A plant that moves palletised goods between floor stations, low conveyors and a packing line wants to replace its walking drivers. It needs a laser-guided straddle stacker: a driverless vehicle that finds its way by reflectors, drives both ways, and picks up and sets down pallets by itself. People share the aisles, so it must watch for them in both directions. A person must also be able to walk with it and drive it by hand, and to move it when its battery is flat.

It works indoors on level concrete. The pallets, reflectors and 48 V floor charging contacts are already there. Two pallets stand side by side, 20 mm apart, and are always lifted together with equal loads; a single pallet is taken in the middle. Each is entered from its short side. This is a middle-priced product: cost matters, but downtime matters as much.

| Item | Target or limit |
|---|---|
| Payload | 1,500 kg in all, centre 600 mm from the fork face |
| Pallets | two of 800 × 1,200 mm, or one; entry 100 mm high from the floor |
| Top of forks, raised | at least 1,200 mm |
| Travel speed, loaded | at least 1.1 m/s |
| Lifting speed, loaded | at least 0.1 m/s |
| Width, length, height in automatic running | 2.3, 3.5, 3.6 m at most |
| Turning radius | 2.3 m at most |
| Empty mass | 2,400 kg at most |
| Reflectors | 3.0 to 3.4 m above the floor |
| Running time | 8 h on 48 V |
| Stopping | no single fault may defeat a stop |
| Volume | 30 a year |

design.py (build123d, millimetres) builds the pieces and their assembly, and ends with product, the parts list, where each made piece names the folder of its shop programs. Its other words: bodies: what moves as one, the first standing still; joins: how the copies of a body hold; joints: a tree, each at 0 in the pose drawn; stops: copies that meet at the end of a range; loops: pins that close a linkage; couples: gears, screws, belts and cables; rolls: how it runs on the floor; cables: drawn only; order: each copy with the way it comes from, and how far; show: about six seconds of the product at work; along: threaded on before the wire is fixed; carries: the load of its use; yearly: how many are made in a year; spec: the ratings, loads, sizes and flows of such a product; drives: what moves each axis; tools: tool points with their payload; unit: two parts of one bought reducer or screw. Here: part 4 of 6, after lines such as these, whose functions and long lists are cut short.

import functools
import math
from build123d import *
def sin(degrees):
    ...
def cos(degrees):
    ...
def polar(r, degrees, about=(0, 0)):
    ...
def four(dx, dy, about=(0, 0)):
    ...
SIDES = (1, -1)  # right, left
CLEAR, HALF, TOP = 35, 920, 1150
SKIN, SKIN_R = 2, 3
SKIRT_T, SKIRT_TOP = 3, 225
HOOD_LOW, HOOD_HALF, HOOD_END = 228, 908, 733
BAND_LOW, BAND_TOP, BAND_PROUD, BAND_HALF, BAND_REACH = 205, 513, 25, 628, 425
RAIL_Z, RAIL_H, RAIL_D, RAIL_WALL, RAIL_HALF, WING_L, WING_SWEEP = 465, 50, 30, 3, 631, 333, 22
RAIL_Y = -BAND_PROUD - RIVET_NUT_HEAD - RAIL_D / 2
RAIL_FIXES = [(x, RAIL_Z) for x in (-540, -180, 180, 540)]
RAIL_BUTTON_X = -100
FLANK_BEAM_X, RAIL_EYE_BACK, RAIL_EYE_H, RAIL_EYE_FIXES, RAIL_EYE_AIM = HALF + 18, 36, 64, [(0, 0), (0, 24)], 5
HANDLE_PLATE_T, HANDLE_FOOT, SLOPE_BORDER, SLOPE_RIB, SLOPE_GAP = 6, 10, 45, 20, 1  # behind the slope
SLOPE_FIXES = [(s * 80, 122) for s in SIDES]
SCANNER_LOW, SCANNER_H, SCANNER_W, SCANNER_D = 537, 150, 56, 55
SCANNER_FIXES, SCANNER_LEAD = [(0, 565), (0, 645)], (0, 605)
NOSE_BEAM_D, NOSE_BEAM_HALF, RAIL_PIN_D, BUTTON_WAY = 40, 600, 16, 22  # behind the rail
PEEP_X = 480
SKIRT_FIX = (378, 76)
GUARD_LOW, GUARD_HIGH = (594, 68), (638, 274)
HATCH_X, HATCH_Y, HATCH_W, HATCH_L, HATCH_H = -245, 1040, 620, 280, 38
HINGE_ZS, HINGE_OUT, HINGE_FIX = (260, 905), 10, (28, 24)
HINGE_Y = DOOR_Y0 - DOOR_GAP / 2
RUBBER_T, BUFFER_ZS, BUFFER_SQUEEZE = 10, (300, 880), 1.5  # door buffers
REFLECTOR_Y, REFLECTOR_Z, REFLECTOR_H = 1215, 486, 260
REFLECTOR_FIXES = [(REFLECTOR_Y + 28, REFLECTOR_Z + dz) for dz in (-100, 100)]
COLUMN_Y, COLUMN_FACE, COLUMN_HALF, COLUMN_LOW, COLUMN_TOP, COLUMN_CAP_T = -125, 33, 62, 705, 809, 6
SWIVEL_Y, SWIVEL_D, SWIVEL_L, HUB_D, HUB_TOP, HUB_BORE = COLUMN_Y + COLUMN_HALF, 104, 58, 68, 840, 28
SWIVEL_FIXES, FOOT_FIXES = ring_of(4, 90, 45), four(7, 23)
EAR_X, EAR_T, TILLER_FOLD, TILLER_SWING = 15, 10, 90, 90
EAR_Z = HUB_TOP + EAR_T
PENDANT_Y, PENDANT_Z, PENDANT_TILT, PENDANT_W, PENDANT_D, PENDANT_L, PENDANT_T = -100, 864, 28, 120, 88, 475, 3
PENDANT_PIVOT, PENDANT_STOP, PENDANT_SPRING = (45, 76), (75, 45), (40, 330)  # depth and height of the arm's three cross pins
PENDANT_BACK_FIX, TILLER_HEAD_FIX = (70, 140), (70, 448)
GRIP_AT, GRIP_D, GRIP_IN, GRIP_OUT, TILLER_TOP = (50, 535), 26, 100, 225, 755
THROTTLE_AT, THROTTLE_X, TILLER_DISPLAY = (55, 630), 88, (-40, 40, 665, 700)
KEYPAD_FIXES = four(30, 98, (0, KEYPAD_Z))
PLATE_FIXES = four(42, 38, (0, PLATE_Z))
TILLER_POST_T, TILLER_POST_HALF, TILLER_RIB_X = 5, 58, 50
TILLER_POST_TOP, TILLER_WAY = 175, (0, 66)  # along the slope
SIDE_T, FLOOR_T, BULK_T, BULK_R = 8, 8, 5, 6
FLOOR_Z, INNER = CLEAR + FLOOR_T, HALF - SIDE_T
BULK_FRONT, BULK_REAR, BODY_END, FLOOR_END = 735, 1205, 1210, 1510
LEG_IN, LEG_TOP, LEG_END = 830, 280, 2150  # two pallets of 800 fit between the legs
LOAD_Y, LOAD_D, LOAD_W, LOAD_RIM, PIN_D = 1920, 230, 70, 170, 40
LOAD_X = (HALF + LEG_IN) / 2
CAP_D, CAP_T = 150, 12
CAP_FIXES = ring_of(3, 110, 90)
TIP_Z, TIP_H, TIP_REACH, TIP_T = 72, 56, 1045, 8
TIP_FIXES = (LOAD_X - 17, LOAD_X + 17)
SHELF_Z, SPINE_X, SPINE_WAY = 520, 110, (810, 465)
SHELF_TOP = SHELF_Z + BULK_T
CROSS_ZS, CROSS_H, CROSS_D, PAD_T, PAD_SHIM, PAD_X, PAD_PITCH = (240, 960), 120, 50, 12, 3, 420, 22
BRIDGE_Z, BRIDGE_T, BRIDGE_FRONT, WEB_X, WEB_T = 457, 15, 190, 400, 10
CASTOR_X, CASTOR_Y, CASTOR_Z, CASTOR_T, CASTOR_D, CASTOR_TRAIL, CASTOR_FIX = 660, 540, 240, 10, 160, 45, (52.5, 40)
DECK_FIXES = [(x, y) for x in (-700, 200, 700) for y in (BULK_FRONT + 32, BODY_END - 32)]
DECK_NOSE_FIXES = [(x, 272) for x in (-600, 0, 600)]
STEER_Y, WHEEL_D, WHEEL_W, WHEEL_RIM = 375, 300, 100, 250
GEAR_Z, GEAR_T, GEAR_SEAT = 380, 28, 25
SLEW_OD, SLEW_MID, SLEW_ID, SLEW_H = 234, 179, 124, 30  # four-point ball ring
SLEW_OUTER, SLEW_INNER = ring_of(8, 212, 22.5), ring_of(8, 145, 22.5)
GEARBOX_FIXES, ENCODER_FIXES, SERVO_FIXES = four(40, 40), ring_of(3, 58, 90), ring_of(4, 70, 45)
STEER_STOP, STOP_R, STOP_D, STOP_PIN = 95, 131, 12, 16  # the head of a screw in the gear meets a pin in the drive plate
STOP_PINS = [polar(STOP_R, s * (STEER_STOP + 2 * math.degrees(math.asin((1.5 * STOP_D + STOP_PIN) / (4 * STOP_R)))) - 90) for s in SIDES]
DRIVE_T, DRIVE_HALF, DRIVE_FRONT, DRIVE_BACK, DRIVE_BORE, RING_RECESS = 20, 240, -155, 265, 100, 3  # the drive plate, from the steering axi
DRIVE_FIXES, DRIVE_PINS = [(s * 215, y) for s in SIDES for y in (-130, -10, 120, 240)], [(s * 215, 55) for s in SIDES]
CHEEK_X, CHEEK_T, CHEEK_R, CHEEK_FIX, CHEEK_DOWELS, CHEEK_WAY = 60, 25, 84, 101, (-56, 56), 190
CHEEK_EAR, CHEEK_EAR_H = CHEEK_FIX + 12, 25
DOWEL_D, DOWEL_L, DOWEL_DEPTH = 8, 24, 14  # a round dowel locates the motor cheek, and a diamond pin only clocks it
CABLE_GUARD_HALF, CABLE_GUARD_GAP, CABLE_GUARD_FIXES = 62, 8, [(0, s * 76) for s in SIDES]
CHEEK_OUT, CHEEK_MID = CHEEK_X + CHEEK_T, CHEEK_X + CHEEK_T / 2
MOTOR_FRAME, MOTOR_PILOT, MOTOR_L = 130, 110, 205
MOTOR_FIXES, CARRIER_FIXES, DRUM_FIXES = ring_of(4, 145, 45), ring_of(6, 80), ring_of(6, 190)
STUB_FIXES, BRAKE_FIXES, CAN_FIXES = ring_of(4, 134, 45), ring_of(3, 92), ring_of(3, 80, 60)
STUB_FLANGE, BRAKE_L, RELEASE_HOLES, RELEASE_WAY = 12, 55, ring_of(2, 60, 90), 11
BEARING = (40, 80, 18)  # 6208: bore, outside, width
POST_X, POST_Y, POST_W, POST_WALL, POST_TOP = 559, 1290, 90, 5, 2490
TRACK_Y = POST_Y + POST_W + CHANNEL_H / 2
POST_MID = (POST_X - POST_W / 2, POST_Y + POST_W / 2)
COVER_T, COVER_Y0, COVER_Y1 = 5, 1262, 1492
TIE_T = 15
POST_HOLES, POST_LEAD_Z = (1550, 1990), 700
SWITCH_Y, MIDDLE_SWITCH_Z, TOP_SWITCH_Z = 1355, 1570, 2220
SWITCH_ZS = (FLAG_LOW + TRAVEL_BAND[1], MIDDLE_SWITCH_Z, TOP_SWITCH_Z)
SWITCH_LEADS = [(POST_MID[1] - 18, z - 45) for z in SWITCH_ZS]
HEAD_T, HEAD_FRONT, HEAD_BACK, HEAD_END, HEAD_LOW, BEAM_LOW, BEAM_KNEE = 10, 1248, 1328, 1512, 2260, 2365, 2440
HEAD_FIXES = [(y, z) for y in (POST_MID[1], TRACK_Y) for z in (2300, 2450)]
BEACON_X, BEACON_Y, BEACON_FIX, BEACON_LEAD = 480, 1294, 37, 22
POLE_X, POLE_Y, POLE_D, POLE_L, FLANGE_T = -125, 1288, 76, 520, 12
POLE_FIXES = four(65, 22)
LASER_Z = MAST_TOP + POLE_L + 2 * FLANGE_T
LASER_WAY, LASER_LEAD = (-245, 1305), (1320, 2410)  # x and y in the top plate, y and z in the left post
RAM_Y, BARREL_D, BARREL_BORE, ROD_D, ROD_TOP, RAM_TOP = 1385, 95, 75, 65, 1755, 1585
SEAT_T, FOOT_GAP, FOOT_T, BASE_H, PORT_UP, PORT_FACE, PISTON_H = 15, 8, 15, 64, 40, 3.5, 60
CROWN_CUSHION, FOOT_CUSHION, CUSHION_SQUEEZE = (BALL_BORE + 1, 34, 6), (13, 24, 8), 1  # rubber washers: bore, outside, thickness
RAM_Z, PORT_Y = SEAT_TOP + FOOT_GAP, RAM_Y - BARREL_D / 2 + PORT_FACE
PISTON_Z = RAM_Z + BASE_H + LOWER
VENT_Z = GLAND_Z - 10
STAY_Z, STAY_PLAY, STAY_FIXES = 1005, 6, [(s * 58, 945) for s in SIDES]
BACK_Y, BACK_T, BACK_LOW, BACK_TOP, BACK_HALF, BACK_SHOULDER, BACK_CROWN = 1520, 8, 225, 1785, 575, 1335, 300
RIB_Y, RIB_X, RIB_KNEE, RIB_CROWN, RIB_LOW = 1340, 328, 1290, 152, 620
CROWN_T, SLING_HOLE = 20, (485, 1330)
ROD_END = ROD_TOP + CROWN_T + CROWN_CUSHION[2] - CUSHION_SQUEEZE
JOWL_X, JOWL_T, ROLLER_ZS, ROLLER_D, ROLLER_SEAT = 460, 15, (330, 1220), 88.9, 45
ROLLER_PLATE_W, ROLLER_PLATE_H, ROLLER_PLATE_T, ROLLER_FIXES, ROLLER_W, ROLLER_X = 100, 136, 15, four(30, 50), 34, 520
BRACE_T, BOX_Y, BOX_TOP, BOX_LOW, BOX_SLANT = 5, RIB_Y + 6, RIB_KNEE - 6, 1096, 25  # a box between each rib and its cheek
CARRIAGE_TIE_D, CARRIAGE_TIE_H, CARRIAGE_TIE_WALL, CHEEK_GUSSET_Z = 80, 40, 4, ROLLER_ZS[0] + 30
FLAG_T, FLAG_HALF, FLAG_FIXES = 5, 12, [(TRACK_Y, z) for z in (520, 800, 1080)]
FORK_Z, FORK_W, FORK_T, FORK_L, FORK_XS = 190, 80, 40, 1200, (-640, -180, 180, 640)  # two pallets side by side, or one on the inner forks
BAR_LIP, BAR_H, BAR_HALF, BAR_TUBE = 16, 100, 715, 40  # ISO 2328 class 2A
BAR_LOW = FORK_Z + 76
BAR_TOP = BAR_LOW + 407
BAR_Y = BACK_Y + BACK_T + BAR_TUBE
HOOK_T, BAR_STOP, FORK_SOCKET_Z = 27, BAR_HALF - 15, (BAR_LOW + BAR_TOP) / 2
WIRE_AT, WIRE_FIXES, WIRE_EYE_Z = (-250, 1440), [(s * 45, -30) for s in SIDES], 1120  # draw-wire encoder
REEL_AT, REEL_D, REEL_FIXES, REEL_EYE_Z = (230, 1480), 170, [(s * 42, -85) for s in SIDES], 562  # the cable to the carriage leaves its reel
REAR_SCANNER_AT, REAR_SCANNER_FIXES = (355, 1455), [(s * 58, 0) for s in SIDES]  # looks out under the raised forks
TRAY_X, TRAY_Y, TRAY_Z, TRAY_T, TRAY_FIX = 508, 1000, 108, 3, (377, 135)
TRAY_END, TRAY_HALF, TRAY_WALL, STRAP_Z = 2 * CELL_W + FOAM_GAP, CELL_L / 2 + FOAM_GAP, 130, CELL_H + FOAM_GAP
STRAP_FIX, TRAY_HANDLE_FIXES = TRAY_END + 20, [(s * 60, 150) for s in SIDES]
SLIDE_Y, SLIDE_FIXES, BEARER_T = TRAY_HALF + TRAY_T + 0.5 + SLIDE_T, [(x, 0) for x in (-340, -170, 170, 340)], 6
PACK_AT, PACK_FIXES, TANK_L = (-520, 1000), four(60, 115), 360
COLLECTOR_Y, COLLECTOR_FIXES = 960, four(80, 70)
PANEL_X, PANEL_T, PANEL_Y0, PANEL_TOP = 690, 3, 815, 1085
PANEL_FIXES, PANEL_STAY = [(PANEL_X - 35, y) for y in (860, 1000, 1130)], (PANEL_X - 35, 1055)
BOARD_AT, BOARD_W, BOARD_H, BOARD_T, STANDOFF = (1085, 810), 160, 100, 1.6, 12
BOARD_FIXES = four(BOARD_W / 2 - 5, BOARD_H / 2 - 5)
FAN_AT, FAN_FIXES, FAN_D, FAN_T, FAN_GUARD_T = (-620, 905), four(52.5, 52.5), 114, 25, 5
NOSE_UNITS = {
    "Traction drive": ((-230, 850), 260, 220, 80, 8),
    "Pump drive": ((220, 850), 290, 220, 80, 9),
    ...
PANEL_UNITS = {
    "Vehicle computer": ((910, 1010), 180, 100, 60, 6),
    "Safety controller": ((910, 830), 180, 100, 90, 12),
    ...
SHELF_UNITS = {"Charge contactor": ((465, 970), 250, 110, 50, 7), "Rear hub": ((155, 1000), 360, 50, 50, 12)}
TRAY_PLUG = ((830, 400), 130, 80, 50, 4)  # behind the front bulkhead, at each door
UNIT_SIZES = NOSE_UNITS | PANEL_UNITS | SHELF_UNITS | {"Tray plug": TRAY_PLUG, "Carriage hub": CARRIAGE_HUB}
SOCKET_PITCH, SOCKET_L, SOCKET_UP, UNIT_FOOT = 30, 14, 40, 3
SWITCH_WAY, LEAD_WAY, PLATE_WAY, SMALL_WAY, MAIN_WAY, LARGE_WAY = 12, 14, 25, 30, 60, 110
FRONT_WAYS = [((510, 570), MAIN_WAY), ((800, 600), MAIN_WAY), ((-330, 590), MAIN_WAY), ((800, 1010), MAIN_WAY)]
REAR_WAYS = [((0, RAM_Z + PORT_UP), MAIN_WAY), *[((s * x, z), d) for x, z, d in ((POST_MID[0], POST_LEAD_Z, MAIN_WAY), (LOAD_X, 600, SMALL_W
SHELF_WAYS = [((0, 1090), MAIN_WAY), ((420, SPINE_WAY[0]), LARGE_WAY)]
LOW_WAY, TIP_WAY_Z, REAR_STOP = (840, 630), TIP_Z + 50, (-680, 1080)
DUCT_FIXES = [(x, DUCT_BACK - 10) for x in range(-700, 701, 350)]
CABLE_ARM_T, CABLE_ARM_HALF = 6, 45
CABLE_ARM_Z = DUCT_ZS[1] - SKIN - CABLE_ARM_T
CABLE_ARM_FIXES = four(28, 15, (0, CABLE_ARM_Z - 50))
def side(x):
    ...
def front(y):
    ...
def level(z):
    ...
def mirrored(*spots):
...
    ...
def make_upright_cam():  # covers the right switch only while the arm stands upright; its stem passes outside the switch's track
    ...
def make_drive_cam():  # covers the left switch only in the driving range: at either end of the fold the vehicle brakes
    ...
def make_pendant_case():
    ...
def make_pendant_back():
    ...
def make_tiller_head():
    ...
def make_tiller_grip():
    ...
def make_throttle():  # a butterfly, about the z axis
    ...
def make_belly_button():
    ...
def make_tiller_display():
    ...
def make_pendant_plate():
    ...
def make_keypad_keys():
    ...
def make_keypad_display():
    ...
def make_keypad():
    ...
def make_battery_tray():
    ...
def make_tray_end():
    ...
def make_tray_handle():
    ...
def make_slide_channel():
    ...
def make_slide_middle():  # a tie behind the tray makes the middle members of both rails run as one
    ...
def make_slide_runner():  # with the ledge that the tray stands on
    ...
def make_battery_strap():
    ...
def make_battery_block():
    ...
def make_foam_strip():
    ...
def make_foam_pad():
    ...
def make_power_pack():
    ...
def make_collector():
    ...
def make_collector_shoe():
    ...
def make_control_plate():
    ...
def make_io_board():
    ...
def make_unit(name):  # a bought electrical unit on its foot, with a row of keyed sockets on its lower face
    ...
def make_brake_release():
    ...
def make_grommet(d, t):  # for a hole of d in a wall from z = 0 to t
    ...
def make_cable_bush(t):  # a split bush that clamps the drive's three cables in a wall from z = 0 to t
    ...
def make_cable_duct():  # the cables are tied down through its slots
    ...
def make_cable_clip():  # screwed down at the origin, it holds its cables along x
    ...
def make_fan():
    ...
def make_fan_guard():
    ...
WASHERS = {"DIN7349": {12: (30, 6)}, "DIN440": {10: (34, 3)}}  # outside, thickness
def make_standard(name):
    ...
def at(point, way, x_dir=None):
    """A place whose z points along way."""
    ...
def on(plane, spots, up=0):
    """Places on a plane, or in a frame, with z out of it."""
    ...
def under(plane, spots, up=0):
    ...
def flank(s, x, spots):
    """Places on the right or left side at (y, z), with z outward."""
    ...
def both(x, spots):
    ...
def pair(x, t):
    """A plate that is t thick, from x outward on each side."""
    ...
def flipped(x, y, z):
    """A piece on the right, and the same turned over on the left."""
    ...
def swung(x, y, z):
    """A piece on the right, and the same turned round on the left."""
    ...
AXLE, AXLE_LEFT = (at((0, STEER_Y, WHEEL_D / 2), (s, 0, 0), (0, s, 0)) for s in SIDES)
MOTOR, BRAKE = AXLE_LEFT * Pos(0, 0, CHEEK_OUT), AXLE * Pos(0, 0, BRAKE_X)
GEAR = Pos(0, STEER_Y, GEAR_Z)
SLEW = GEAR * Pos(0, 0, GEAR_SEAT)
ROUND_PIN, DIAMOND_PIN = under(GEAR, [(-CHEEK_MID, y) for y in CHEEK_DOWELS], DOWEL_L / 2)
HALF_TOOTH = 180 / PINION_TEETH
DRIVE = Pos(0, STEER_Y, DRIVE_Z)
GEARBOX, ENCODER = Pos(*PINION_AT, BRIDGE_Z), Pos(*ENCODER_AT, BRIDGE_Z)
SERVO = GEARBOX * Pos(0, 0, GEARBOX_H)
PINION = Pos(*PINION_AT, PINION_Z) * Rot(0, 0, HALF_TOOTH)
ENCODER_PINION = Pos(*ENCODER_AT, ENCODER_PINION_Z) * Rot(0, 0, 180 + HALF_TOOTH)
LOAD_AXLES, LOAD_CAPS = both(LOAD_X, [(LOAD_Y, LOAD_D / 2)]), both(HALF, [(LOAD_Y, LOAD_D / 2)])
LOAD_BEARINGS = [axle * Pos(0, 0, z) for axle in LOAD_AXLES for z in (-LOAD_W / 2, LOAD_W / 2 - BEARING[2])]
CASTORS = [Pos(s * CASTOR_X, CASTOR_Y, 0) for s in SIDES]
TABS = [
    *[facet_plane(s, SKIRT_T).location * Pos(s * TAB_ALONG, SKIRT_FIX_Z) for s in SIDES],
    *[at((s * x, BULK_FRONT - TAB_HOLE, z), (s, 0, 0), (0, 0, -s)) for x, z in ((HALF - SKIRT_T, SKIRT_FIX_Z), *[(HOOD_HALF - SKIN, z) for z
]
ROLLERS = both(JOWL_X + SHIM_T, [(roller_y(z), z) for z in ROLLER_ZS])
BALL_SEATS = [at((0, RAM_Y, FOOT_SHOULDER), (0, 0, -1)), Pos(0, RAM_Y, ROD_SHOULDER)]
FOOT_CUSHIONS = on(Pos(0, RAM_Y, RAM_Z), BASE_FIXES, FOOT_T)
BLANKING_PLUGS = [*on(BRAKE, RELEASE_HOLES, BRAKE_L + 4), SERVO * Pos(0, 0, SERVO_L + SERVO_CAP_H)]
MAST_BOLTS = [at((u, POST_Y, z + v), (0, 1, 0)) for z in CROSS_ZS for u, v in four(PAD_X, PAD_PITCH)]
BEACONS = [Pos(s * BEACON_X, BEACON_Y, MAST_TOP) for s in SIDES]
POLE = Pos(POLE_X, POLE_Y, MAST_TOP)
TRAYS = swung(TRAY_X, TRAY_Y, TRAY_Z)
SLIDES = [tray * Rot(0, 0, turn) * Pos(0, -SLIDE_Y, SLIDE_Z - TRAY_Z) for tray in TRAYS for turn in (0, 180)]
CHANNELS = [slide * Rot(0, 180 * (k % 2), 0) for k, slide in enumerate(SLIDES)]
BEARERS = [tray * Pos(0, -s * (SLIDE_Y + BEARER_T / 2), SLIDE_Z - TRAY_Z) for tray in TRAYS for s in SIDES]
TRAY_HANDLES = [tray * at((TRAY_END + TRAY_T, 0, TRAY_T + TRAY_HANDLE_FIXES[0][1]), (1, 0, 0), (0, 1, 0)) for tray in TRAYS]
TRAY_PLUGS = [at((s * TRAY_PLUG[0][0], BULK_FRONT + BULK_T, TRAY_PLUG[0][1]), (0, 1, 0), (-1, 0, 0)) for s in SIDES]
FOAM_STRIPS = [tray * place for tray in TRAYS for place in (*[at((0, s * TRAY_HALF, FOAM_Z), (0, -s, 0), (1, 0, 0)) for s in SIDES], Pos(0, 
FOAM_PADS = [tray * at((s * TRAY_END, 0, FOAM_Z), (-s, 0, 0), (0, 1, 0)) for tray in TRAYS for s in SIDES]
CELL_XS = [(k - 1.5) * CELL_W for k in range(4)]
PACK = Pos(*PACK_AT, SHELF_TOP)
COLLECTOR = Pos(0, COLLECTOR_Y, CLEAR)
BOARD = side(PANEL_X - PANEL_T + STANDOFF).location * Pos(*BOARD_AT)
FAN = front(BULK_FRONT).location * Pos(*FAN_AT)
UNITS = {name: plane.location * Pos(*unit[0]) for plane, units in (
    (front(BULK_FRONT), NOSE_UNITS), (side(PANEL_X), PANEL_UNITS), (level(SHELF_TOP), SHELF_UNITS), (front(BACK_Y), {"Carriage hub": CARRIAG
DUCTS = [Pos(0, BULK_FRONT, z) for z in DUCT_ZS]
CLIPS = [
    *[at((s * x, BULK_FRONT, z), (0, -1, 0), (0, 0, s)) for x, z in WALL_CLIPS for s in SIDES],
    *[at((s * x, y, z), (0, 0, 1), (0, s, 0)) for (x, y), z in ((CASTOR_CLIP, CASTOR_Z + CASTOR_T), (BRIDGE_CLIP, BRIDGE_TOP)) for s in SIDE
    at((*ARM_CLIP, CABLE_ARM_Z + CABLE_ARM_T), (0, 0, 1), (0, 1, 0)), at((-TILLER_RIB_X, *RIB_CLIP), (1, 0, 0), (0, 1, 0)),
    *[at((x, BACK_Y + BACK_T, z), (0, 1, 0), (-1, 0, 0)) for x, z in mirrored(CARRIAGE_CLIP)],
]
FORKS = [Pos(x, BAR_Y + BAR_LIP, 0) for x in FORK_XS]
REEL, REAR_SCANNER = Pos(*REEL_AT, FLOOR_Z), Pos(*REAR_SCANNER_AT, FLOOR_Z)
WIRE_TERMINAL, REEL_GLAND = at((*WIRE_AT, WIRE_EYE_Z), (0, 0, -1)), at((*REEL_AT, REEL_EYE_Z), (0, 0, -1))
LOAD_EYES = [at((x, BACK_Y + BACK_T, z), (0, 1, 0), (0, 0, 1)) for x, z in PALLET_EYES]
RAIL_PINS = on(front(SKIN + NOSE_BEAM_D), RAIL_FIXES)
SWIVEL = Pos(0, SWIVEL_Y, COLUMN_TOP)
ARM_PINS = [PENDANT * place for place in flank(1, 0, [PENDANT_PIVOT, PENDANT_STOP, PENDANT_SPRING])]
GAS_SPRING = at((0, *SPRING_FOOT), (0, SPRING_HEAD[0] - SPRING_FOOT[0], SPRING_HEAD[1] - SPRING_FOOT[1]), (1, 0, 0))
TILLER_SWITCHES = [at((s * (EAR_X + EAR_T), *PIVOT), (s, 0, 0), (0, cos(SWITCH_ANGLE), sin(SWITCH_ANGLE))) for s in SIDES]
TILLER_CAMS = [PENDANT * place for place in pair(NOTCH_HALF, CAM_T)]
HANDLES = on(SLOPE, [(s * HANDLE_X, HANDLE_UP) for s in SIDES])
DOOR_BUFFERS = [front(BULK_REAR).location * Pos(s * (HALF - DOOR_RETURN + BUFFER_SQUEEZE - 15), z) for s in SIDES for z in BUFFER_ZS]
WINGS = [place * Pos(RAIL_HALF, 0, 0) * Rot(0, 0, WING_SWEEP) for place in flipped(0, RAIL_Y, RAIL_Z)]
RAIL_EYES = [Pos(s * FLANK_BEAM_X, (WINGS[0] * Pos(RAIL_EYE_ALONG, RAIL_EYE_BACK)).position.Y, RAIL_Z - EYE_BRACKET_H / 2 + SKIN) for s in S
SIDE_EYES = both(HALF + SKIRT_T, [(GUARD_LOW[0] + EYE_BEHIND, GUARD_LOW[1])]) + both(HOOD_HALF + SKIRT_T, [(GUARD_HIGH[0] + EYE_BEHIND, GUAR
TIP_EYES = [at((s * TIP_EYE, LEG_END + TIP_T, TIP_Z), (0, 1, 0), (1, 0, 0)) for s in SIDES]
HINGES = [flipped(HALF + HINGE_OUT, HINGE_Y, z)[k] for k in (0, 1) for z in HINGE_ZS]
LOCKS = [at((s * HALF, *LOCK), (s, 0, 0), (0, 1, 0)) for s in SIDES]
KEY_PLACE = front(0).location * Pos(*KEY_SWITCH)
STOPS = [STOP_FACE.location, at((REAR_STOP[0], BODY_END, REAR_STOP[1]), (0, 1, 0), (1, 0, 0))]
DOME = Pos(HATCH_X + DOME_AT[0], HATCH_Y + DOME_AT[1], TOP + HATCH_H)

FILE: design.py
WALLS = (  # the walls of 5 mm, with their cable ways
    (front(BULK_FRONT + BULK_T), FRONT_WAYS), (front(BODY_END), REAR_WAYS), (level(SHELF_Z), SHELF_WAYS),
    *[(side(x), [(SPINE_WAY, MAIN_WAY)]) for x in (SPINE_X, -SPINE_X - BULK_T)],
    (front(LEG_END), [((s * LOAD_X, TIP_WAY_Z), SMALL_WAY) for s in SIDES]),
    (front(POST_Y + POST_WALL), [((s * POST_MID[0], POST_LEAD_Z), SMALL_WAY) for s in SIDES]),
    (side(POST_W - POST_WALL - POST_X), [(LASER_LEAD, SMALL_WAY)]),
    (SLOPE_BACK.offset(-TILLER_POST_T), [(TILLER_WAY, MAIN_WAY)]),
)
BAND_LEAD = polar(RAIL_LEAD[0] - BAND_REACH, BAND_ANGLE, BAND_TIP)
GROMMET_SIZES = {"Small grommet": (SMALL_WAY, BULK_T), "Grommet": (MAIN_WAY, BULK_T), "Large grommet": (LARGE_WAY, BULK_T), "Plate grommet": (PLATE_WAY, HEAD_T),
                 "Switch grommet": (SWITCH_WAY, POST_WALL + COVER_T), "Bore grommet": (DRIVE_BORE, DRIVE_T - RING_RECESS), "Lead grommet": (LEAD_WAY, SKIN), "Beam grommet": (BUTTON_WAY, RAIL_WALL)}
BUSH_WALLS = {"Cheek grommet": CHEEK_T, "Arm grommet": CABLE_ARM_T}
GROMMETS = {name: [plane.location * Pos(*spot) for plane, ways in WALLS for spot, d in ways if (d, BULK_T) == size] for name, size in GROMMET_SIZES.items()} | {
    "Plate grommet": [*[Pos(s * LOW_WAY[0], LOW_WAY[1], CASTOR_Z) for s in SIDES], Pos(*LASER_WAY, POST_TOP)],
    "Switch grommet": flank(1, POST_X - POST_WALL, SWITCH_LEADS),
    "Cheek grommet": [axle * Pos(0, CHEEK_WAY, CHEEK_X) for axle in (AXLE, AXLE_LEFT)],
    "Arm grommet": [Pos(0, STEER_Y, CABLE_ARM_Z) * Rot(0, 0, -90)],
    "Bore grommet": [DRIVE * Pos(0, 0, RING_RECESS)],
    "Beam grommet": [at((RAIL_BUTTON_X, SKIN + NOSE_BEAM_D - RAIL_WALL, RAIL_Z), (0, 1, 0))],
    "Lead grommet": [*[facet_plane(s).location * Pos(s * RAIL_LEAD[0], RAIL_Z) * Rot(180, 0, 0) for s in SIDES],
                     *[at((s * BAND_LEAD[0], BAND_LEAD[1], RAIL_Z), (s * sin(BAND_ANGLE), -cos(BAND_ANGLE), 0)) * Pos(0, 0, -SKIN) for s in SIDES],
                     at((RAIL_BUTTON_X, 0, RAIL_Z), (0, 1, 0)), at((RAIL_BUTTON_X, SKIN - BAND_PROUD, RAIL_Z), (0, -1, 0))],
}


def hinge_spots(way):
    return [(HINGE_Y + way * HINGE_FIX[0], z + k * HINGE_FIX[1]) for z in HINGE_ZS for k in SIDES]


def unit_screws(units):
    return [place for name in units for place in on(UNITS[name], unit_fixes((0, 0), *UNIT_SIZES[name][1:3]), UNIT_FOOT)]


# Standard parts: size and places; a screw's z points out of the work. All threads are set in medium thread locker.
STANDARD = {
    "Axle cap screw": ("ISO7380 M8x20", [place for cap in LOAD_CAPS for place in on(cap, CAP_FIXES, CAP_T)]),
    "Load pin screw": ("ISO7380 M10x25", [cap * Pos(0, 0, CAP_T) for cap in LOAD_CAPS]),
    "Castor screw": ("ISO4762 M10x16", [place for castor in CASTORS for place in under(castor, four(*CASTOR_FIX), CASTOR_Z - 6)]),
    "Drum screw": ("ISO4017 M10x90", on(AXLE, DRUM_FIXES, WHEEL_W / 2)),
    "Carrier screw": ("ISO4762 M10x30", on(AXLE_LEFT, CARRIER_FIXES, CHEEK_OUT - 15)),
    "Stub screw": ("ISO4762 M8x30", on(BRAKE, STUB_FIXES)),
    "Cheek dowel": (f"ISO2338 {DOWEL_D}x{DOWEL_L}", [ROUND_PIN]),
    "Cheek screw": ("ISO4762 M10x45", under(GEAR, four(CHEEK_MID, CHEEK_FIX), -CHEEK_EAR_H)),
    "Cable guard screw": ("ISO7380 M5x12", under(GEAR, CABLE_GUARD_FIXES, -SKIN)),
    "Stop screw": ("ISO4762 M12x20", on(GEAR, [(0, -STOP_R)], GEAR_T)),
    "Motor screw": ("ISO4762 M8x30", on(MOTOR, MOTOR_FIXES, 12)),
    "Brake screw": ("ISO4762 M6x55", on(BRAKE, BRAKE_FIXES, BRAKE_L - 10)),
    "Can screw": ("ISO7380 M5x12", on(BRAKE, CAN_FIXES, BRAKE_L + 4)),
    "Outer ring screw": ("ISO4762 M10x35", on(SLEW, SLEW_OUTER, SLEW_H - 11)),
    "Inner ring screw": ("ISO4762 M10x35", on(DRIVE, SLEW_INNER, DRIVE_T)),
    "Stop pin": ("ISO2338 16x40", under(DRIVE, STOP_PINS, 15)),
    "Drive pin": ("ISO2338 16x40", on(DRIVE, DRIVE_PINS)),
    "Drive screw": ("ISO4762 M10x30", on(DRIVE, DRIVE_FIXES, DRIVE_T + BRIDGE_T)),
    "Gearbox screw": ("ISO4762 M8x25", on(GEARBOX, GEARBOX_FIXES, 12)),
    "Servo screw": ("ISO4762 M5x16", on(SERVO, SERVO_FIXES, 7.5)),
    "Pinion screw": ("ISO4762 M8x20", under(PINION, [(0, 0)], -4)),
    "Encoder screw": ("ISO4762 M4x16", on(ENCODER, ENCODER_FIXES, 6)),
    "Encoder set screw": ("ISO4026 M4x10", [ENCODER_PINION * at((14, 0, -6), (1, 0, 0))]),
    "Mast washer": ("DIN7349 M12", MAST_BOLTS),
    "Mast bolt": ("ISO4017 M12x40", [place * Pos(0, 0, WASHERS["DIN7349"][12][1]) for place in MAST_BOLTS]),
    "Ram screw": ("ISO7379 M10x30", [place * Pos(0, 0, FOOT_CUSHION[2] - CUSHION_SQUEEZE) for place in FOOT_CUSHIONS]),
    "Stay screw": ("ISO4762 M10x20", under(front(POST_Y + 6), STAY_FIXES)),
    "Roller screw": ("ISO4762 M12x30", [place for roller in ROLLERS for place in on(roller, ROLLER_FIXES, ROLLER_PLATE_T)]),
    "Flag screw": ("ISO7380 M6x16", flank(1, JOWL_X + FLAG_T, FLAG_FIXES)),
    "Fork screw": ("ISO4762 M8x40", on(level(BAR_TOP + HOOK_T), [(x, BAR_Y + BAR_LIP / 2) for x in FORK_XS])),
    "Bar stop screw": ("ISO4762 M8x12", on(level(BAR_TOP), mirrored((BAR_STOP, BAR_Y + BAR_LIP / 2)))),
    "Carriage hub screw": ("ISO7380 M5x10", unit_screws(["Carriage hub"])),
    "Load photocell screw": ("ISO7380 M4x16", [place for eye in LOAD_EYES for place in under(eye, EYE_FIXES, -BACK_T)]),
    "Crown washer": ("DIN440 M10", on(level(ROD_END), [(0, RAM_Y)])),
    "Crown bolt": ("ISO4017 M10x25", on(level(ROD_END), [(0, RAM_Y)], WASHERS["DIN440"][10][1])),
    "Head screw": ("ISO7380 M10x20", both(POST_X + COVER_T + HEAD_T, HEAD_FIXES)),
    "Beam screw": ("ISO7380 M8x12", on(front(POST_Y - 4), BEAM_FIXES)),
    "Pole screw": ("ISO4762 M8x20", on(POLE, POLE_FIXES, FLANGE_T)),
    "Laser screw": ("ISO4762 M8x25", under(POLE, POLE_FIXES, FLANGE_T + POLE_L)),
    "Beacon screw": ("ISO4762 M5x20", [place for beacon in BEACONS for place in on(beacon, [(s * BEACON_FIX, 0) for s in SIDES], 12)]),
    "Wire encoder screw": ("ISO4762 M5x12", on(Pos(*WIRE_AT, FLOOR_Z), WIRE_FIXES, 5)),
    "Reel screw": ("ISO4762 M5x12", on(REEL, REEL_FIXES, 5)),
    "Rear scanner screw": ("ISO4762 M5x12", on(REAR_SCANNER, REAR_SCANNER_FIXES, 5)),
    "Collector screw": ("ISO7380 M8x16", under(COLLECTOR, COLLECTOR_FIXES, -6)),
    "Strap nut": ("CLINCH M6", [place for tray in TRAYS for place in under(tray, [(s * STRAP_FIX, 0) for s in SIDES], STRAP_Z)]),
    "Strap screw": ("ISO4762 M6x10", [place for tray in TRAYS for place in on(tray, [(s * STRAP_FIX, 0) for s in SIDES], 2 * TRAY_T + STRAP_Z)]),
    "Tray screw": ("ISO4762 M8x10", [place for tray in TRAYS for place in on(tray, [(TRAY_FIX[0], -s * TRAY_FIX[1]) for s in SIDES], TRAY_T)]),
    "Tray handle screw": ("ISO7380 M6x12", [place for handle in TRAY_HANDLES for place in under(handle, [(u, 0) for u, _ in TRAY_HANDLE_FIXES], -TRAY_T)]),
    "Slide screw": ("ISO7380 M6x10", [place for slide in SLIDES for place in under(slide * front(3).location, SLIDE_FIXES)]),
    "Tray plug screw": ("ISO7380 M5x8", [place for plug in TRAY_PLUGS for place in on(plug, unit_fixes((0, 0), *TRAY_PLUG[1:]), UNIT_FOOT)]),
    "Pack nut": ("CLINCH M8", under(PACK, PACK_FIXES, -BULK_T)),
    "Pack screw": ("ISO4762 M8x20", on(PACK, PACK_FIXES, 8)),
    "Board standoff": ("STANDOFF M3x12", on(BOARD, BOARD_FIXES, -STANDOFF)),
    "Board screw": ("ISO7380 M3x8", on(BOARD, BOARD_FIXES, BOARD_T)),
    "Control unit nut": ("CLINCH M5", [place * Pos(0, 0, -UNIT_FOOT - PANEL_T) * Rot(180, 0, 0) for place in unit_screws(PANEL_UNITS)]),
    "Control unit screw": ("ISO7380 M5x8", unit_screws(PANEL_UNITS)),
    "Control plate screw": ("ISO7380 M5x8", on(level(SHELF_TOP + PANEL_T), PANEL_FIXES) + on(front(BULK_REAR - PANEL_T), [PANEL_STAY])),
    "Shelf unit screw": ("ISO7380 M5x8", unit_screws(SHELF_UNITS)),
    "Nose unit screw": ("ISO7380 M5x8", unit_screws(NOSE_UNITS)),
    "Duct screw": ("ISO7380 M5x8", [place for duct in DUCTS for place in on(duct * front(0).location, DUCT_FIXES, SKIN)]),
    "Cable arm screw": ("ISO7380 M5x12", on(front(BULK_FRONT), CABLE_ARM_FIXES, CABLE_ARM_T)),
    "Clip screw": ("ISO7380 M5x8", [clip * Pos(0, 0, 3) for clip in CLIPS]),
    "Fan screw": ("ISO4762 M4x35", on(FAN, FAN_FIXES, FAN_T + FAN_GUARD_T)),
    "Floor sensor screw": ("ISO4762 M5x16", on(level(CASTOR_Z + CASTOR_T), [(s * x, y) for s in SIDES for x, y in PEEP_FIXES])),
    "Tip photocell screw": ("ISO7380 M4x16", [place for eye in TIP_EYES for place in under(eye, EYE_FIXES, -TIP_T)]),
    "Tip nut": ("CLINCH M8", on(front(LEG_END - BULK_T), [(s * x, TIP_Z) for s in SIDES for x in TIP_FIXES])),
    "Tip screw": ("ISO7380 M8x20", under(front(LEG_END + TIP_T), [(s * x, TIP_Z) for s in SIDES for x in TIP_FIXES])),
    "Reflector screw": ("ISO7380 M5x10", both(HALF + 3, REFLECTOR_FIXES)),
    "Low photocell screw": ("ISO7380 M4x12", [place for eye in SIDE_EYES[:2] for place in under(eye, EYE_FIXES, -2 * SKIRT_T)]),
    "High photocell screw": ("ISO7380 M4x12", [place for eye in SIDE_EYES[2:] for place in under(eye, EYE_FIXES, -SKIRT_T - SKIN)]),
    "Skirt screw": ("ISO7380 M8x12", on(front(0), [(s * SKIRT_FIX[0], SKIRT_FIX[1]) for s in SIDES]) + [tab * Pos(0, 0, SKIRT_T) for tab in TABS[:4]]),
    "Hood screw": ("ISO7380 M8x10", [tab * Pos(0, 0, SKIN) for tab in TABS[4:]]),
    "Hood nut": ("CLINCH M5", under(level(TOP - 2 * SKIN), DECK_NOSE_FIXES)),
    "Bracket screw": ("ISO7380 M4x8", [place for wing in WINGS for place in under(wing * front(RAIL_D / 2 + SKIN).location, WING_FIXES)]),
    "Rail photocell screw": ("ISO7380 M4x8", [place for eye in RAIL_EYES for place in under(eye, RAIL_EYE_FIXES, -SKIN)]),
    "Rail nut": ("RIVNUT M6", under(front(RAIL_Y + RAIL_D / 2), RAIL_FIXES)),
    "Rail screw": ("ISO4762 M6x80", [pin * Rot(180, 0, 0) for pin in RAIL_PINS]),
    "Handle screw": ("ISO4762 M8x20", on(SLOPE, HANDLE_FIXES, HANDLE_FOOT)),
    "Slope screw": ("ISO7380 M5x10", on(level(TOP + SKIN), DECK_NOSE_FIXES) + on(SLOPE, SLOPE_FIXES)),
    "Scanner screw": ("ISO7380 M5x16", under(front(SKIN + TILLER_POST_T), SCANNER_FIXES)),
    "Swivel screw": ("ISO7380 M6x16", on(SWIVEL, SWIVEL_FIXES, COLUMN_CAP_T)),
    "Foot screw": ("ISO4762 M8x25", on(Pos(0, SWIVEL_Y, EAR_Z), FOOT_FIXES)),
    "Spring pin": ("ISO2338 8x50", flank(1, -EAR_X - EAR_T, [SPRING_FOOT])),
    "Tiller switch screw": ("ISO7380 M3x12", both(EAR_X + EAR_T + SWITCH_SEAT, SWITCH_FIXES)),
    "Pivot screw": ("ISO7380 M8x16", [PENDANT * place for place in both(PENDANT_W / 2, [PENDANT_PIVOT])]),
    "Arm pin screw": ("ISO7380 M8x16", [PENDANT * place for place in both(PENDANT_W / 2, [PENDANT_STOP, PENDANT_SPRING])]),
    "Tiller head screw": ("ISO7380 M8x16", [PENDANT * place for place in both(PENDANT_W / 2, [TILLER_HEAD_FIX])]),
    "Keypad screw": ("ISO7380 M4x8", under(PENDANT * front(PENDANT_T).location, KEYPAD_FIXES)),
    "Pendant plate nut": ("CLINCH M4", under(PENDANT * front(PENDANT_T).location, PLATE_FIXES)),
    "Pendant plate screw": ("ISO7380 M4x8", on(PENDANT * front(-SKIN).location, PLATE_FIXES)),
    "Pendant back nut": ("CLINCH M4", [PENDANT * place * Rot(180, 0, 0) for place in both(HEAD_FLAT, [PENDANT_BACK_FIX])]),
    "Pendant back screw": ("ISO7380 M4x8", [PENDANT * place for place in both(PENDANT_W / 2, [PENDANT_BACK_FIX])]),
    "Door nut": ("CLINCH M6", [place * Rot(180, 0, 0) for place in both(HALF - SKIN, hinge_spots(1))]),
    "Door screw": ("ISO7380 M6x16", both(HALF + 7, hinge_spots(1))),
    "Hinge screw": ("ISO7380 M6x16", both(HALF + 7, hinge_spots(-1))),
    "Cam screw": ("ISO7380 M5x12", [lock * Pos(0, 0, -30) * Rot(180, 0, 0) for lock in LOCKS]),
    "Dome nut": ("ISO4035 M16", [DOME * Pos(0, 0, -SKIN) * Rot(180, 0, 0)]),
    "Deck screw": ("ISO7380 M5x8", on(level(TOP), DECK_FIXES)),
}


def copies(places, piece):
    return [place * piece for place in places]


def fitted(name):
    return copies(STANDARD[name][1], make_standard(STANDARD[name][0]))


def grommets(name):
    return copies(GROMMETS[name], make_cable_bush(BUSH_WALLS[name]) if name in BUSH_WALLS else make_grommet(*GROMMET_SIZES[name]))

if __name__ == "__main__":
    assembly = Compound(children=[
        Pos(0, 0, CLEAR) * make_floor_plate(),  # Floor plate-1
        Pos(0, BULK_FRONT, 0) * make_front_bulkhead(),  # Front bulkhead-1
        Pos(0, BODY_END, 0) * make_rear_bulkhead(),  # Rear bulkhead-1
        Pos(0, 0, SHELF_Z) * make_shelf(),  # Shelf-1
        *copies(pair(SPINE_X, BULK_T), make_spine()),  # Spine
        *copies(BEARERS, make_tray_bearer()),  # Tray bearer
        *copies(pair(INNER, SIDE_T), make_side_plate()),  # Side plate
        *copies(pair(LEG_IN, SIDE_T), make_leg_plate()),  # Leg plate
        *copies([Pos(s * LOAD_X, 0, 0) for s in SIDES], make_leg_top()),  # Leg top
        *copies([Pos(s * LOAD_X, 0, 0) for s in SIDES], make_wheel_guard()),  # Wheel guard
        *copies([Pos(0, BODY_END + CROSS_D / 2, z) for z in CROSS_ZS], make_cross_tube()),  # Cross tube
        *copies([Pos(s * PAD_X, POST_Y - TIE_T - PAD_SHIM, z) * Rot(0, 90 - 90 * s, 0) for z in CROSS_ZS for s in SIDES], make_mast_pad()),  # Mast pad
        *copies([Pos(s * PAD_X, POST_Y - TIE_T, z) for z in CROSS_ZS for s in SIDES], make_mast_shim()),  # Mast shim
        *copies(pair(SPINE_X, SIDE_T), make_ram_rib()),  # Ram rib
        Pos(0, RAM_Y, FLOOR_Z) * make_ram_seat(),  # Ram seat-1
        *copies(pair(WEB_X, WEB_T), make_bridge_web()),  # Bridge web
        Pos(0, 0, BRIDGE_Z) * make_drive_bridge(),  # Drive bridge-1
        Pos(0, SKIN + NOSE_BEAM_D / 2, RAIL_Z) * make_nose_beam(),  # Nose beam-1
        *copies(RAIL_PINS, make_rail_pin()),  # Rail pin
        make_tiller_post(),  # Tiller post-1
        *copies(pair(TILLER_RIB_X, TILLER_POST_T), make_tiller_rib()),  # Tiller rib
        make_cable_arm(),  # Cable arm-1
        Pos(0, SKIRT_T + WEB_T, 0) * make_nose_plate(),  # Nose plate-1
        *copies([Pos(0, 0, CASTOR_Z), Pos(0, 0, CASTOR_Z + CASTOR_T) * Rot(0, 180, 0)], make_castor_plate()),  # Castor plate
        *copies(TABS, make_cover_tab()),  # Cover tab
        *copies(LOAD_AXLES, make_load_hub()),  # Load hub
        *copies(LOAD_AXLES, make_load_tyre()),  # Load tyre
        *copies([axle * Pos(0, 0, -LOAD_W / 2) for axle in LOAD_AXLES], make_load_band()),  # Load tyre band
        *copies([*LOAD_BEARINGS, AXLE * Pos(0, 0, WHEEL_W / 2 - BEARING[2])], make_bearing_inner()),  # Bearing inner ring
        *copies([*LOAD_BEARINGS, AXLE * Pos(0, 0, WHEEL_W / 2 - BEARING[2])], make_bearing_outer()),  # Bearing outer ring
        *copies([axle * Pos(0, 0, BEARING[2] - LOAD_W / 2) for axle in LOAD_AXLES], make_bearing_spacer()),  # Bearing spacer
        *copies([axle * Rot(turn, 0, 0) * Pos(0, 0, LOAD_W / 2) for axle in LOAD_AXLES for turn in (0, 180)], make_wheel_shim()),  # Wheel shim
        *copies(LOAD_CAPS, make_load_pin()),  # Load pin
        *copies(LOAD_CAPS, make_axle_cap()),  # Axle cap
        *copies(CASTORS, make_castor_top()),  # Castor top
        *copies(CASTORS, make_castor_fork()),  # Castor fork
        *copies(both(CASTOR_X, [(CASTOR_Y + CASTOR_TRAIL, CASTOR_D / 2)]), make_castor_wheel()),  # Castor wheel
        DRIVE * make_drive_plate(),  # Drive plate-1
        GEAR * make_steering_gear(),  # Steering gear-1
        GEAR * make_cable_guard(),  # Cable guard-1
        SLEW * make_slew_outer(),  # Slewing outer ring-1
        SLEW * make_slew_inner(),  # Slewing inner ring-1
        AXLE_LEFT * Pos(0, 0, CHEEK_X) * make_motor_cheek(),  # Motor cheek-1
        AXLE * Pos(0, 0, CHEEK_X) * make_brake_cheek(),  # Brake cheek-1
        AXLE * make_gearbox_carrier(),  # Wheel gearbox carrier-1
        AXLE * make_gearbox_drum(),  # Wheel gearbox drum-1
        AXLE * make_gearbox_shaft(),  # Wheel gearbox shaft-1
        AXLE * make_wheel_hub(),  # Wheel hub-1
        AXLE * make_drive_tyre(),  # Drive tyre-1
        AXLE * Pos(0, 0, -WHEEL_W / 2) * make_drive_band(),  # Drive tyre band-1
        AXLE * make_stub_axle(),  # Stub axle-1
        BRAKE * make_brake_body(),  # Brake body-1
        BRAKE * make_brake_disc(),  # Brake disc-1
        BRAKE * make_brake_can(),  # Brake can-1
        *copies(BLANKING_PLUGS, make_blanking_plug()),  # Blanking plug
        MOTOR * make_traction_stator(),  # Traction stator-1
        MOTOR * make_traction_rotor(),  # Traction rotor-1
        MOTOR * Pos(0, 0, MOTOR_L) * make_traction_encoder(),  # Traction encoder-1
        GEARBOX * make_steering_case(),  # Steering gearbox case-1
        GEARBOX * Rot(0, 0, HALF_TOOTH) * make_steering_output(),  # Steering gearbox output-1
        GEARBOX * make_steering_input(),  # Steering gearbox input-1
        SERVO * make_steering_stator(),  # Steering stator-1
        SERVO * make_steering_rotor(),  # Steering rotor-1
        PINION * make_steering_pinion(),  # Steering pinion-1
        PINION * make_pinion_key(),  # Pinion key-1
        PINION * make_pinion_washer(),  # Pinion washer-1
        ENCODER * make_encoder_case(),  # Encoder case-1
        ENCODER * Rot(0, 0, 180 + HALF_TOOTH) * make_encoder_shaft(),  # Encoder shaft-1
        ENCODER_PINION * make_encoder_pinion(),  # Encoder pinion-1
        *copies([place * Rot(0, 0, 90) for place in swung(POST_X, TRACK_Y, 0)], make_mast_channel()),  # Mast channel
        Pos(*POST_MID, 0) * make_right_post(),  # Right post-1
        Pos(-POST_MID[0], POST_MID[1], 0) * make_left_post(),  # Left post-1
        Pos(POST_X, 0, 0) * make_right_post_plate(),  # Right post plate-1
        Pos(-POST_X - COVER_T, 0, 0) * make_left_post_plate(),  # Left post plate-1
        *copies([Pos(0, POST_Y, z) for z in CROSS_ZS], make_mast_tie()),  # Mast tie
        make_top_beam(),  # Top beam-1
        Pos(0, 0, POST_TOP) * make_top_plate(),  # Top plate-1
        *copies(pair(POST_X + COVER_T, HEAD_T), make_head_plate()),  # Head plate
        POLE * Pos(0, 0, FLANGE_T) * make_laser_pole(),  # Laser pole-1
        *copies([POLE, POLE * Pos(0, 0, FLANGE_T + POLE_L)], make_pole_flange()),  # Pole flange
        Pos(POLE_X, POLE_Y, LASER_Z) * make_laser_base(),  # Navigation laser-1
        Pos(POLE_X, POLE_Y, LASER_Z + 110) * make_laser_head(),  # Laser window-1
        *copies(BEACONS, make_beacon_base()),  # Beacon base
        BEACONS[0] * Pos(0, 0, 100) * make_beacon_lens(),  # Red lens-1
        BEACONS[1] * Pos(0, 0, 100) * make_beacon_lens(),  # Amber lens-1
        *copies(flank(1, POST_X + COVER_T, [(SWITCH_Y, z) for z in SWITCH_ZS]), make_height_switch()),  # Height switch
        Pos(0, RAM_Y, RAM_Z) * make_ram_barrel(),  # Ram barrel-1
        at((0, PORT_Y, RAM_Z + PORT_UP), (0, -1, 0)) * make_burst_valve(),  # Burst valve-1
        at((0, RAM_Y + BARREL_D / 2, VENT_Z), (0, 1, 0)) * make_breather(),  # Breather-1
        Pos(0, RAM_Y, RAM_TOP - 7) * make_rod_wiper(),  # Rod wiper-1
        Pos(0, RAM_Y, PISTON_Z) * make_ram_rod(),  # Ram rod-1
        *copies(BALL_SEATS, make_seat_ball()),  # Seat ball
        *copies(BALL_SEATS, make_seat_cup()),  # Seat cup
        *copies(FOOT_CUSHIONS, make_foot_cushion()),  # Foot cushion
        Pos(0, RAM_Y, ROD_TOP + CROWN_T) * make_crown_cushion(),  # Crown cushion-1
        make_ram_stay(),  # Ram stay-1
        Pos(0, BACK_Y + BACK_T, 0) * make_carriage_plate(),  # Carriage plate-1
        *copies(swung(0, (RIB_Y + BACK_Y) / 2, 0), make_carriage_rib()),  # Carriage rib
        Pos(0, 0, ROD_TOP) * make_carriage_crown(),  # Carriage crown-1
        *copies(pair(JOWL_X - JOWL_T, JOWL_T), make_roller_cheek()),  # Roller cheek
        *copies(pair(RIB_X, BOX_W), make_carriage_box()),  # Carriage box
        Pos(0, BACK_Y + BACK_T + CARRIAGE_TIE_D / 2, ROLLER_ZS[1]) * make_carriage_tie(),  # Carriage tie-1
        *copies(flipped(JOWL_X - JOWL_T, BACK_Y, CHEEK_GUSSET_Z + BRACE_T / 2), make_cheek_gusset()),  # Cheek gusset
        Pos(JOWL_X, 0, 0) * make_height_flag(),  # Height flag-1
        *copies(ROLLERS, make_roller_stub()),  # Roller stub
        *copies(ROLLERS, make_roller_ring()),  # Roller ring
        *copies(ROLLERS, make_roller_shim()),  # Roller shim
        *copies([Pos(0, BAR_Y - BAR_TUBE / 2, z) for z in (BAR_TOP - BAR_H / 2, BAR_LOW + BAR_H / 2)], make_bar_tube()),  # Bar tube
        *copies([Pos(0, BAR_Y, BAR_TOP - BAR_H / 2), Pos(0, BAR_Y, BAR_LOW + BAR_H / 2) * Rot(0, 180, 0)], make_fork_bar()),  # Fork bar
        *copies(FORKS, make_fork()),  # Fork
        *copies(FORKS, make_fork_photocell()),  # Fork photocell
        Pos(*WIRE_AT, FLOOR_Z) * make_wire_encoder(),  # Wire encoder-1
        *copies([Pos(WIRE_AT[0], 0, WIRE_EYE_Z), Pos(REEL_AT[0], 0, REEL_EYE_Z)], make_wire_eye()),  # Wire eye
        WIRE_TERMINAL * make_wire_terminal(),  # Wire terminal-1
        REEL * make_cable_reel(),  # Cable reel-1
        REEL_GLAND * make_cable_gland(),  # Cable gland-1
        UNITS["Carriage hub"] * make_unit("Carriage hub"),  # Carriage hub-1
        REAR_SCANNER * make_rear_scanner(),  # Rear scanner-1
        REAR_SCANNER * make_rear_optics(),  # Rear scanner optics-1
        *copies(CHANNELS, make_slide_channel()),  # Slide channel
        *copies(SLIDES[::2], make_slide_middle()),  # Slide middle
        *copies(SLIDES, make_slide_runner()),  # Slide runner
        *copies(TRAYS, make_battery_tray()),  # Battery tray
        *copies([tray * Rot(0, 0, turn) * Pos(TRAY_END, 0, TRAY_T) for tray in TRAYS for turn in (0, 180)], make_tray_end()),  # Tray end
        *copies(TRAY_HANDLES, make_tray_handle()),  # Tray handle
        *copies([tray * Pos(x, 0, TRAY_T) for tray in TRAYS for x in CELL_XS], make_battery_block()),  # Battery block
        *copies([tray * Pos(0, 0, TRAY_T + STRAP_Z) for tray in TRAYS], make_battery_strap()),  # Battery strap
        *copies(FOAM_STRIPS, make_foam_strip()),  # Foam strip
        *copies(FOAM_PADS, make_foam_pad()),  # Foam pad
        *copies(TRAY_PLUGS, make_unit("Tray plug")),  # Tray plug
        PACK * make_power_pack(),  # Power pack-1
        COLLECTOR * make_collector(),  # Collector-1
        *copies([COLLECTOR * Pos(s * 32, 0, 0) for s in SIDES], make_collector_shoe()),  # Collector shoe
        Pos(PANEL_X, 0, 0) * make_control_plate(),  # Control plate-1
        BOARD * make_io_board(),  # IO board-1
        UNITS["Traction drive"] * make_unit("Traction drive"),  # Traction drive-1
        UNITS["Pump drive"] * make_unit("Pump drive"),  # Pump drive-1
        UNITS["Steering drive"] * make_unit("Steering drive"),  # Steering drive-1
        UNITS["Steering fuse"] * make_unit("Steering fuse"),  # Steering fuse-1
        UNITS["Main contactor"] * make_unit("Main contactor"),  # Main contactor-1
        UNITS["Fuse box"] * make_unit("Fuse box"),  # Fuse box-1
        UNITS["Horn"] * make_unit("Horn"),  # Horn-1
        UNITS["Nose hub"] * make_unit("Nose hub"),  # Nose hub-1
        UNITS["Vehicle computer"] * make_unit("Vehicle computer"),  # Vehicle computer-1
        UNITS["Safety controller"] * make_unit("Safety controller"),  # Safety controller-1
        UNITS["Radio modem"] * make_unit("Radio modem"),  # Radio modem-1
        UNITS["Converter"] * make_unit("Converter"),  # Converter-1
        UNITS["Brake release"] * make_brake_release(),  # Brake release-1
        UNITS["Charge contactor"] * make_unit("Charge contactor"),  # Charge contactor-1
        UNITS["Rear hub"] * make_unit("Rear hub"),  # Rear hub-1
        FAN * make_fan(),  # Fan-1
        FAN * Pos(0, 0, FAN_T) * make_fan_guard(),  # Fan guard-1
        *grommets("Small grommet"),  # Small grommet
        *grommets("Grommet"),  # Grommet
        *grommets("Large grommet"),  # Large grommet
        *grommets("Plate grommet"),  # Plate grommet
        *grommets("Switch grommet"),  # Switch grommet
        *grommets("Cheek grommet"),  # Cheek grommet
        *grommets("Arm grommet"),  # Arm grommet
        *grommets("Bore grommet"),  # Bore grommet
        *grommets("Lead grommet"),  # Lead grommet
        *grommets("Beam grommet"),  # Beam grommet
        *copies(DUCTS, make_cable_duct()),  # Cable duct
        *copies(CLIPS, make_cable_clip()),  # Cable clip
        *copies([Pos(s * PEEP_X, PEEP_FIXES[0][1], CASTOR_Z) for s in SIDES], make_floor_sensor()),  # Floor sensor
        *copies(flipped(0, LEG_END, TIP_Z), make_tip_bracket()),  # Tip bracket
        *copies(SIDE_EYES + TIP_EYES + LOAD_EYES, make_photocell()),  # Photocell
        *copies(flipped(HALF, REFLECTOR_Y, REFLECTOR_Z), make_reflector_bracket()),  # Reflector bracket
        *copies(flipped(HALF, REFLECTOR_Y, REFLECTOR_Z), make_reflector()),  # Reflector
        make_skirt(),  # Skirt-1
        *copies(flipped(HALF, *GUARD_LOW) + flipped(HOOD_HALF, *GUARD_HIGH), make_sensor_guard()),  # Sensor guard
        make_hood_wall(),  # Hood wall-1
        make_hood_slope(),  # Hood slope-1
        *copies(on(SLOPE_BACK, mirrored((360, SLOPE_BORDER + SLOPE_GAP))), make_slope_rib()),  # Slope rib
        make_slope_frame(),  # Slope frame-1
        make_bumper_band(),  # Bumper band-1
        SLOPE.location * Pos(0, 0, -2 * SKIN) * make_window_membrane(),  # Window membrane-1
        *copies(HANDLES, make_handle()),  # Handle
        *copies([place * Pos(0, 0, -SKIN - HANDLE_PLATE_T) for place in HANDLES], make_handle_plate()),  # Handle plate
        Pos(0, RAIL_Y, RAIL_Z) * make_front_rail(),  # Front rail-1
        *copies(WINGS, make_rail_wing()),  # Rail wing
        *copies([wing * Pos(WING_L, 0, 0) for wing in WINGS], make_rail_plug()),  # Rail plug
        *copies(WINGS, make_photocell_bracket()),  # Photocell bracket
        *copies(RAIL_EYES, make_rail_photocell()),  # Rail photocell
        front(RAIL_Y - RAIL_D / 2).location * Pos(RAIL_BUTTON_X, RAIL_Z) * make_reset_button(),  # Reset button-1
        Pos(0, RAIL_Y, RAIL_Z + RAIL_H / 2) * make_rail_pad(),  # Rail pad-1
        Pos(0, RAIL_Y, RAIL_Z - RAIL_H / 2 - RUBBER_T) * make_rail_buffer(),  # Rail buffer-1
        make_scanner_body(),  # Scanner-1
        make_scanner_optics(),  # Scanner optics-1
        Pos(0, -SCANNER_D / 2, SCANNER_LOW + SCANNER_H) * make_scanner_lamp(),  # Scanner lamp-1
        KEY_PLACE * make_key_switch(),  # Key switch-1
        *copies([place * Pos(0, 0, -SKIN - 5) for place in (KEY_PLACE, *LOCKS)], make_panel_nut()),  # Panel nut
        make_column(),  # Column-1
        Pos(0, 0, COLUMN_TOP) * make_column_cap(),  # Column cap-1
        SWIVEL * make_swivel_case(),  # Swivel case-1
        SWIVEL * make_swivel_hub(),  # Swivel hub-1
        Pos(0, SWIVEL_Y, HUB_TOP) * make_tiller_foot(),  # Tiller foot-1
        *copies(pair(EAR_X, EAR_T), make_tiller_ear()),  # Tiller ear
        *copies(both(EAR_X + EAR_T, [PIVOT]), make_pivot_bush()),  # Pivot bush
        *copies(TILLER_SWITCHES, make_tiller_switch()),  # Tiller switch
        TILLER_CAMS[0] * make_upright_cam(),  # Upright cam-1
        TILLER_CAMS[1] * make_drive_cam(),  # Drive cam-1
        GAS_SPRING * make_spring_rod(),  # Gas spring rod-1
        GAS_SPRING * make_spring_tube(),  # Gas spring tube-1
        *copies(ARM_PINS, make_arm_pin()),  # Arm pin
        PENDANT * make_pendant_case(),  # Pendant case-1
        PENDANT * make_pendant_back(),  # Pendant back-1
        PENDANT * make_pendant_plate(),  # Pendant plate-1
        PENDANT * make_keypad(),  # Keypad-1
        PENDANT * make_keypad_keys(),  # Keypad keys-1
        PENDANT * make_keypad_display(),  # Keypad display-1
        PENDANT * make_tiller_head(),  # Tiller head-1
        *copies([PENDANT * place for place in both(GRIP_IN, [GRIP_AT])], make_tiller_grip()),  # Tiller grip
        *copies([PENDANT * place for place in both(THROTTLE_X, [THROTTLE_AT])], make_throttle()),  # Throttle
        PENDANT * make_belly_button(),  # Belly button-1
        PENDANT * make_tiller_display(),  # Tiller display-1
        make_deck(),  # Deck-1
        Pos(HATCH_X, HATCH_Y, TOP) * make_vent_hood(),  # Vent hood-1
        DOME * make_radio_dome(),  # Radio dome-1
        *copies(STOPS, make_stop_button()),  # Stop button
        *copies(STOPS, make_stop_collar()),  # Stop collar
        *copies([place * Pos(0, 0, -t) for place, t in zip(STOPS, (SKIN, BULK_T))], make_stop_contacts()),  # Stop contacts
        Pos(HALF, 0, 0) * make_right_door(),  # Right door-1

        Pos(-HALF, 0, 0) * make_left_door(),  # Left door-1
        *copies(DOOR_BUFFERS, make_door_buffer()),  # Door buffer
        *copies(HINGES, make_hinge_leaf()),  # Hinge leaf
        *copies(HINGES, make_hinge_wing()),  # Hinge wing
        *copies(LOCKS, make_lock_body()),  # Lock body
        *copies(LOCKS, make_lock_barrel()),  # Lock barrel
        *copies(LOCKS, make_lock_cam()),  # Lock cam
        *fitted("Axle cap screw"),  # Axle cap screw
        *fitted("Load pin screw"),  # Load pin screw
        *fitted("Castor screw"),  # Castor screw
        *fitted("Drum screw"),  # Drum screw
        *fitted("Carrier screw"),  # Carrier screw
        *fitted("Stub screw"),  # Stub screw
        *fitted("Cheek dowel"),  # Cheek dowel
        DIAMOND_PIN * make_diamond_pin(),  # Diamond pin-1
        *fitted("Cheek screw"),  # Cheek screw
        *fitted("Cable guard screw"),  # Cable guard screw
        *fitted("Stop screw"),  # Stop screw
        *fitted("Motor screw"),  # Motor screw
        *fitted("Brake screw"),  # Brake screw
        *fitted("Can screw"),  # Can screw
        *fitted("Outer ring screw"),  # Outer ring screw
        *fitted("Inner ring screw"),  # Inner ring screw
        *fitted("Stop pin"),  # Stop pin
        *fitted("Drive pin"),  # Drive pin
        *fitted("Drive screw"),  # Drive screw
        *fitted("Gearbox screw"),  # Gearbox screw
        *fitted("Servo screw"),  # Servo screw
        *fitted("Pinion screw"),  # Pinion screw
        *fitted("Encoder screw"),  # Encoder screw
        *fitted("Encoder set screw"),  # Encoder set screw
        *fitted("Mast washer"),  # Mast washer
        *fitted("Mast bolt"),  # Mast bolt
        *fitted("Ram screw"),  # Ram screw
        *fitted("Stay screw"),  # Stay screw
        *fitted("Roller screw"),  # Roller screw
        *fitted("Flag screw"),  # Flag screw
        *fitted("Fork screw"),  # Fork screw
        *fitted("Bar stop screw"),  # Bar stop screw
        *fitted("Carriage hub screw"),  # Carriage hub screw
        *fitted("Load photocell screw"),  # Load photocell screw
        *fitted("Crown washer"),  # Crown washer
        *fitted("Crown bolt"),  # Crown bolt
        *fitted("Head screw"),  # Head screw
        *fitted("Beam screw"),  # Beam screw
        *fitted("Pole screw"),  # Pole screw
        *fitted("Laser screw"),  # Laser screw
        *fitted("Beacon screw"),  # Beacon screw
        *fitted("Wire encoder screw"),  # Wire encoder screw
        *fitted("Reel screw"),  # Reel screw
        *fitted("Rear scanner screw"),  # Rear scanner screw
        *fitted("Collector screw"),  # Collector screw
        *fitted("Strap nut"),  # Strap nut
        *fitted("Strap screw"),  # Strap screw
        *fitted("Tray screw"),  # Tray screw
        *fitted("Tray handle screw"),  # Tray handle screw
        *fitted("Slide screw"),  # Slide screw
        *fitted("Tray plug screw"),  # Tray plug screw
        *fitted("Pack nut"),  # Pack nut
        *fitted("Pack screw"),  # Pack screw
        *fitted("Board standoff"),  # Board standoff
        *fitted("Board screw"),  # Board screw
        *fitted("Control unit nut"),  # Control unit nut
        *fitted("Control unit screw"),  # Control unit screw
        *fitted("Control plate screw"),  # Control plate screw
        *fitted("Shelf unit screw"),  # Shelf unit screw
        *fitted("Nose unit screw"),  # Nose unit screw
        *fitted("Duct screw"),  # Duct screw
        *fitted("Cable arm screw"),  # Cable arm screw
        *fitted("Clip screw"),  # Clip screw
        *fitted("Fan screw"),  # Fan screw
        *fitted("Floor sensor screw"),  # Floor sensor screw
        *fitted("Tip photocell screw"),  # Tip photocell screw
        *fitted("Tip nut"),  # Tip nut
        *fitted("Tip screw"),  # Tip screw
        *fitted("Reflector screw"),  # Reflector screw
        *fitted("Low photocell screw"),  # Low photocell screw
        *fitted("High photocell screw"),  # High photocell screw
        *fitted("Skirt screw"),  # Skirt screw
        *fitted("Hood screw"),  # Hood screw
        *fitted("Hood nut"),  # Hood nut
        *fitted("Bracket screw"),  # Bracket screw
        *fitted("Rail photocell screw"),  # Rail photocell screw
        *fitted("Rail nut"),  # Rail nut
        *fitted("Rail screw"),  # Rail screw
        *fitted("Handle screw"),  # Handle screw
        *fitted("Slope screw"),  # Slope screw
        *fitted("Scanner screw"),  # Scanner screw
        *fitted("Swivel screw"),  # Swivel screw
        *fitted("Foot screw"),  # Foot screw
        *fitted("Spring pin"),  # Spring pin
        *fitted("Tiller switch screw"),  # Tiller switch screw
        *fitted("Pivot screw"),  # Pivot screw
        *fitted("Arm pin screw"),  # Arm pin screw
        *fitted("Tiller head screw"),  # Tiller head screw
        *fitted("Keypad screw"),  # Keypad screw
        *fitted("Pendant plate nut"),  # Pendant plate nut
        *fitted("Pendant plate screw"),  # Pendant plate screw
        *fitted("Pendant back nut"),  # Pendant back nut
        *fitted("Pendant back screw"),  # Pendant back screw
        *fitted("Door nut"),  # Door nut
        *fitted("Door screw"),  # Door screw
        *fitted("Hinge screw"),  # Hinge screw
        *fitted("Cam screw"),  # Cam screw
        *fitted("Dome nut"),  # Dome nut
        *fitted("Deck screw"),  # Deck screw
    ])


# The product

PAINT, BLACK, ZINC = "#c9c8d4 paint", "black plastic", "zinc steel"
S355, S235, DC01, C45 = "structural steel S355", "mild steel S235", "steel DC01", "steel C45"
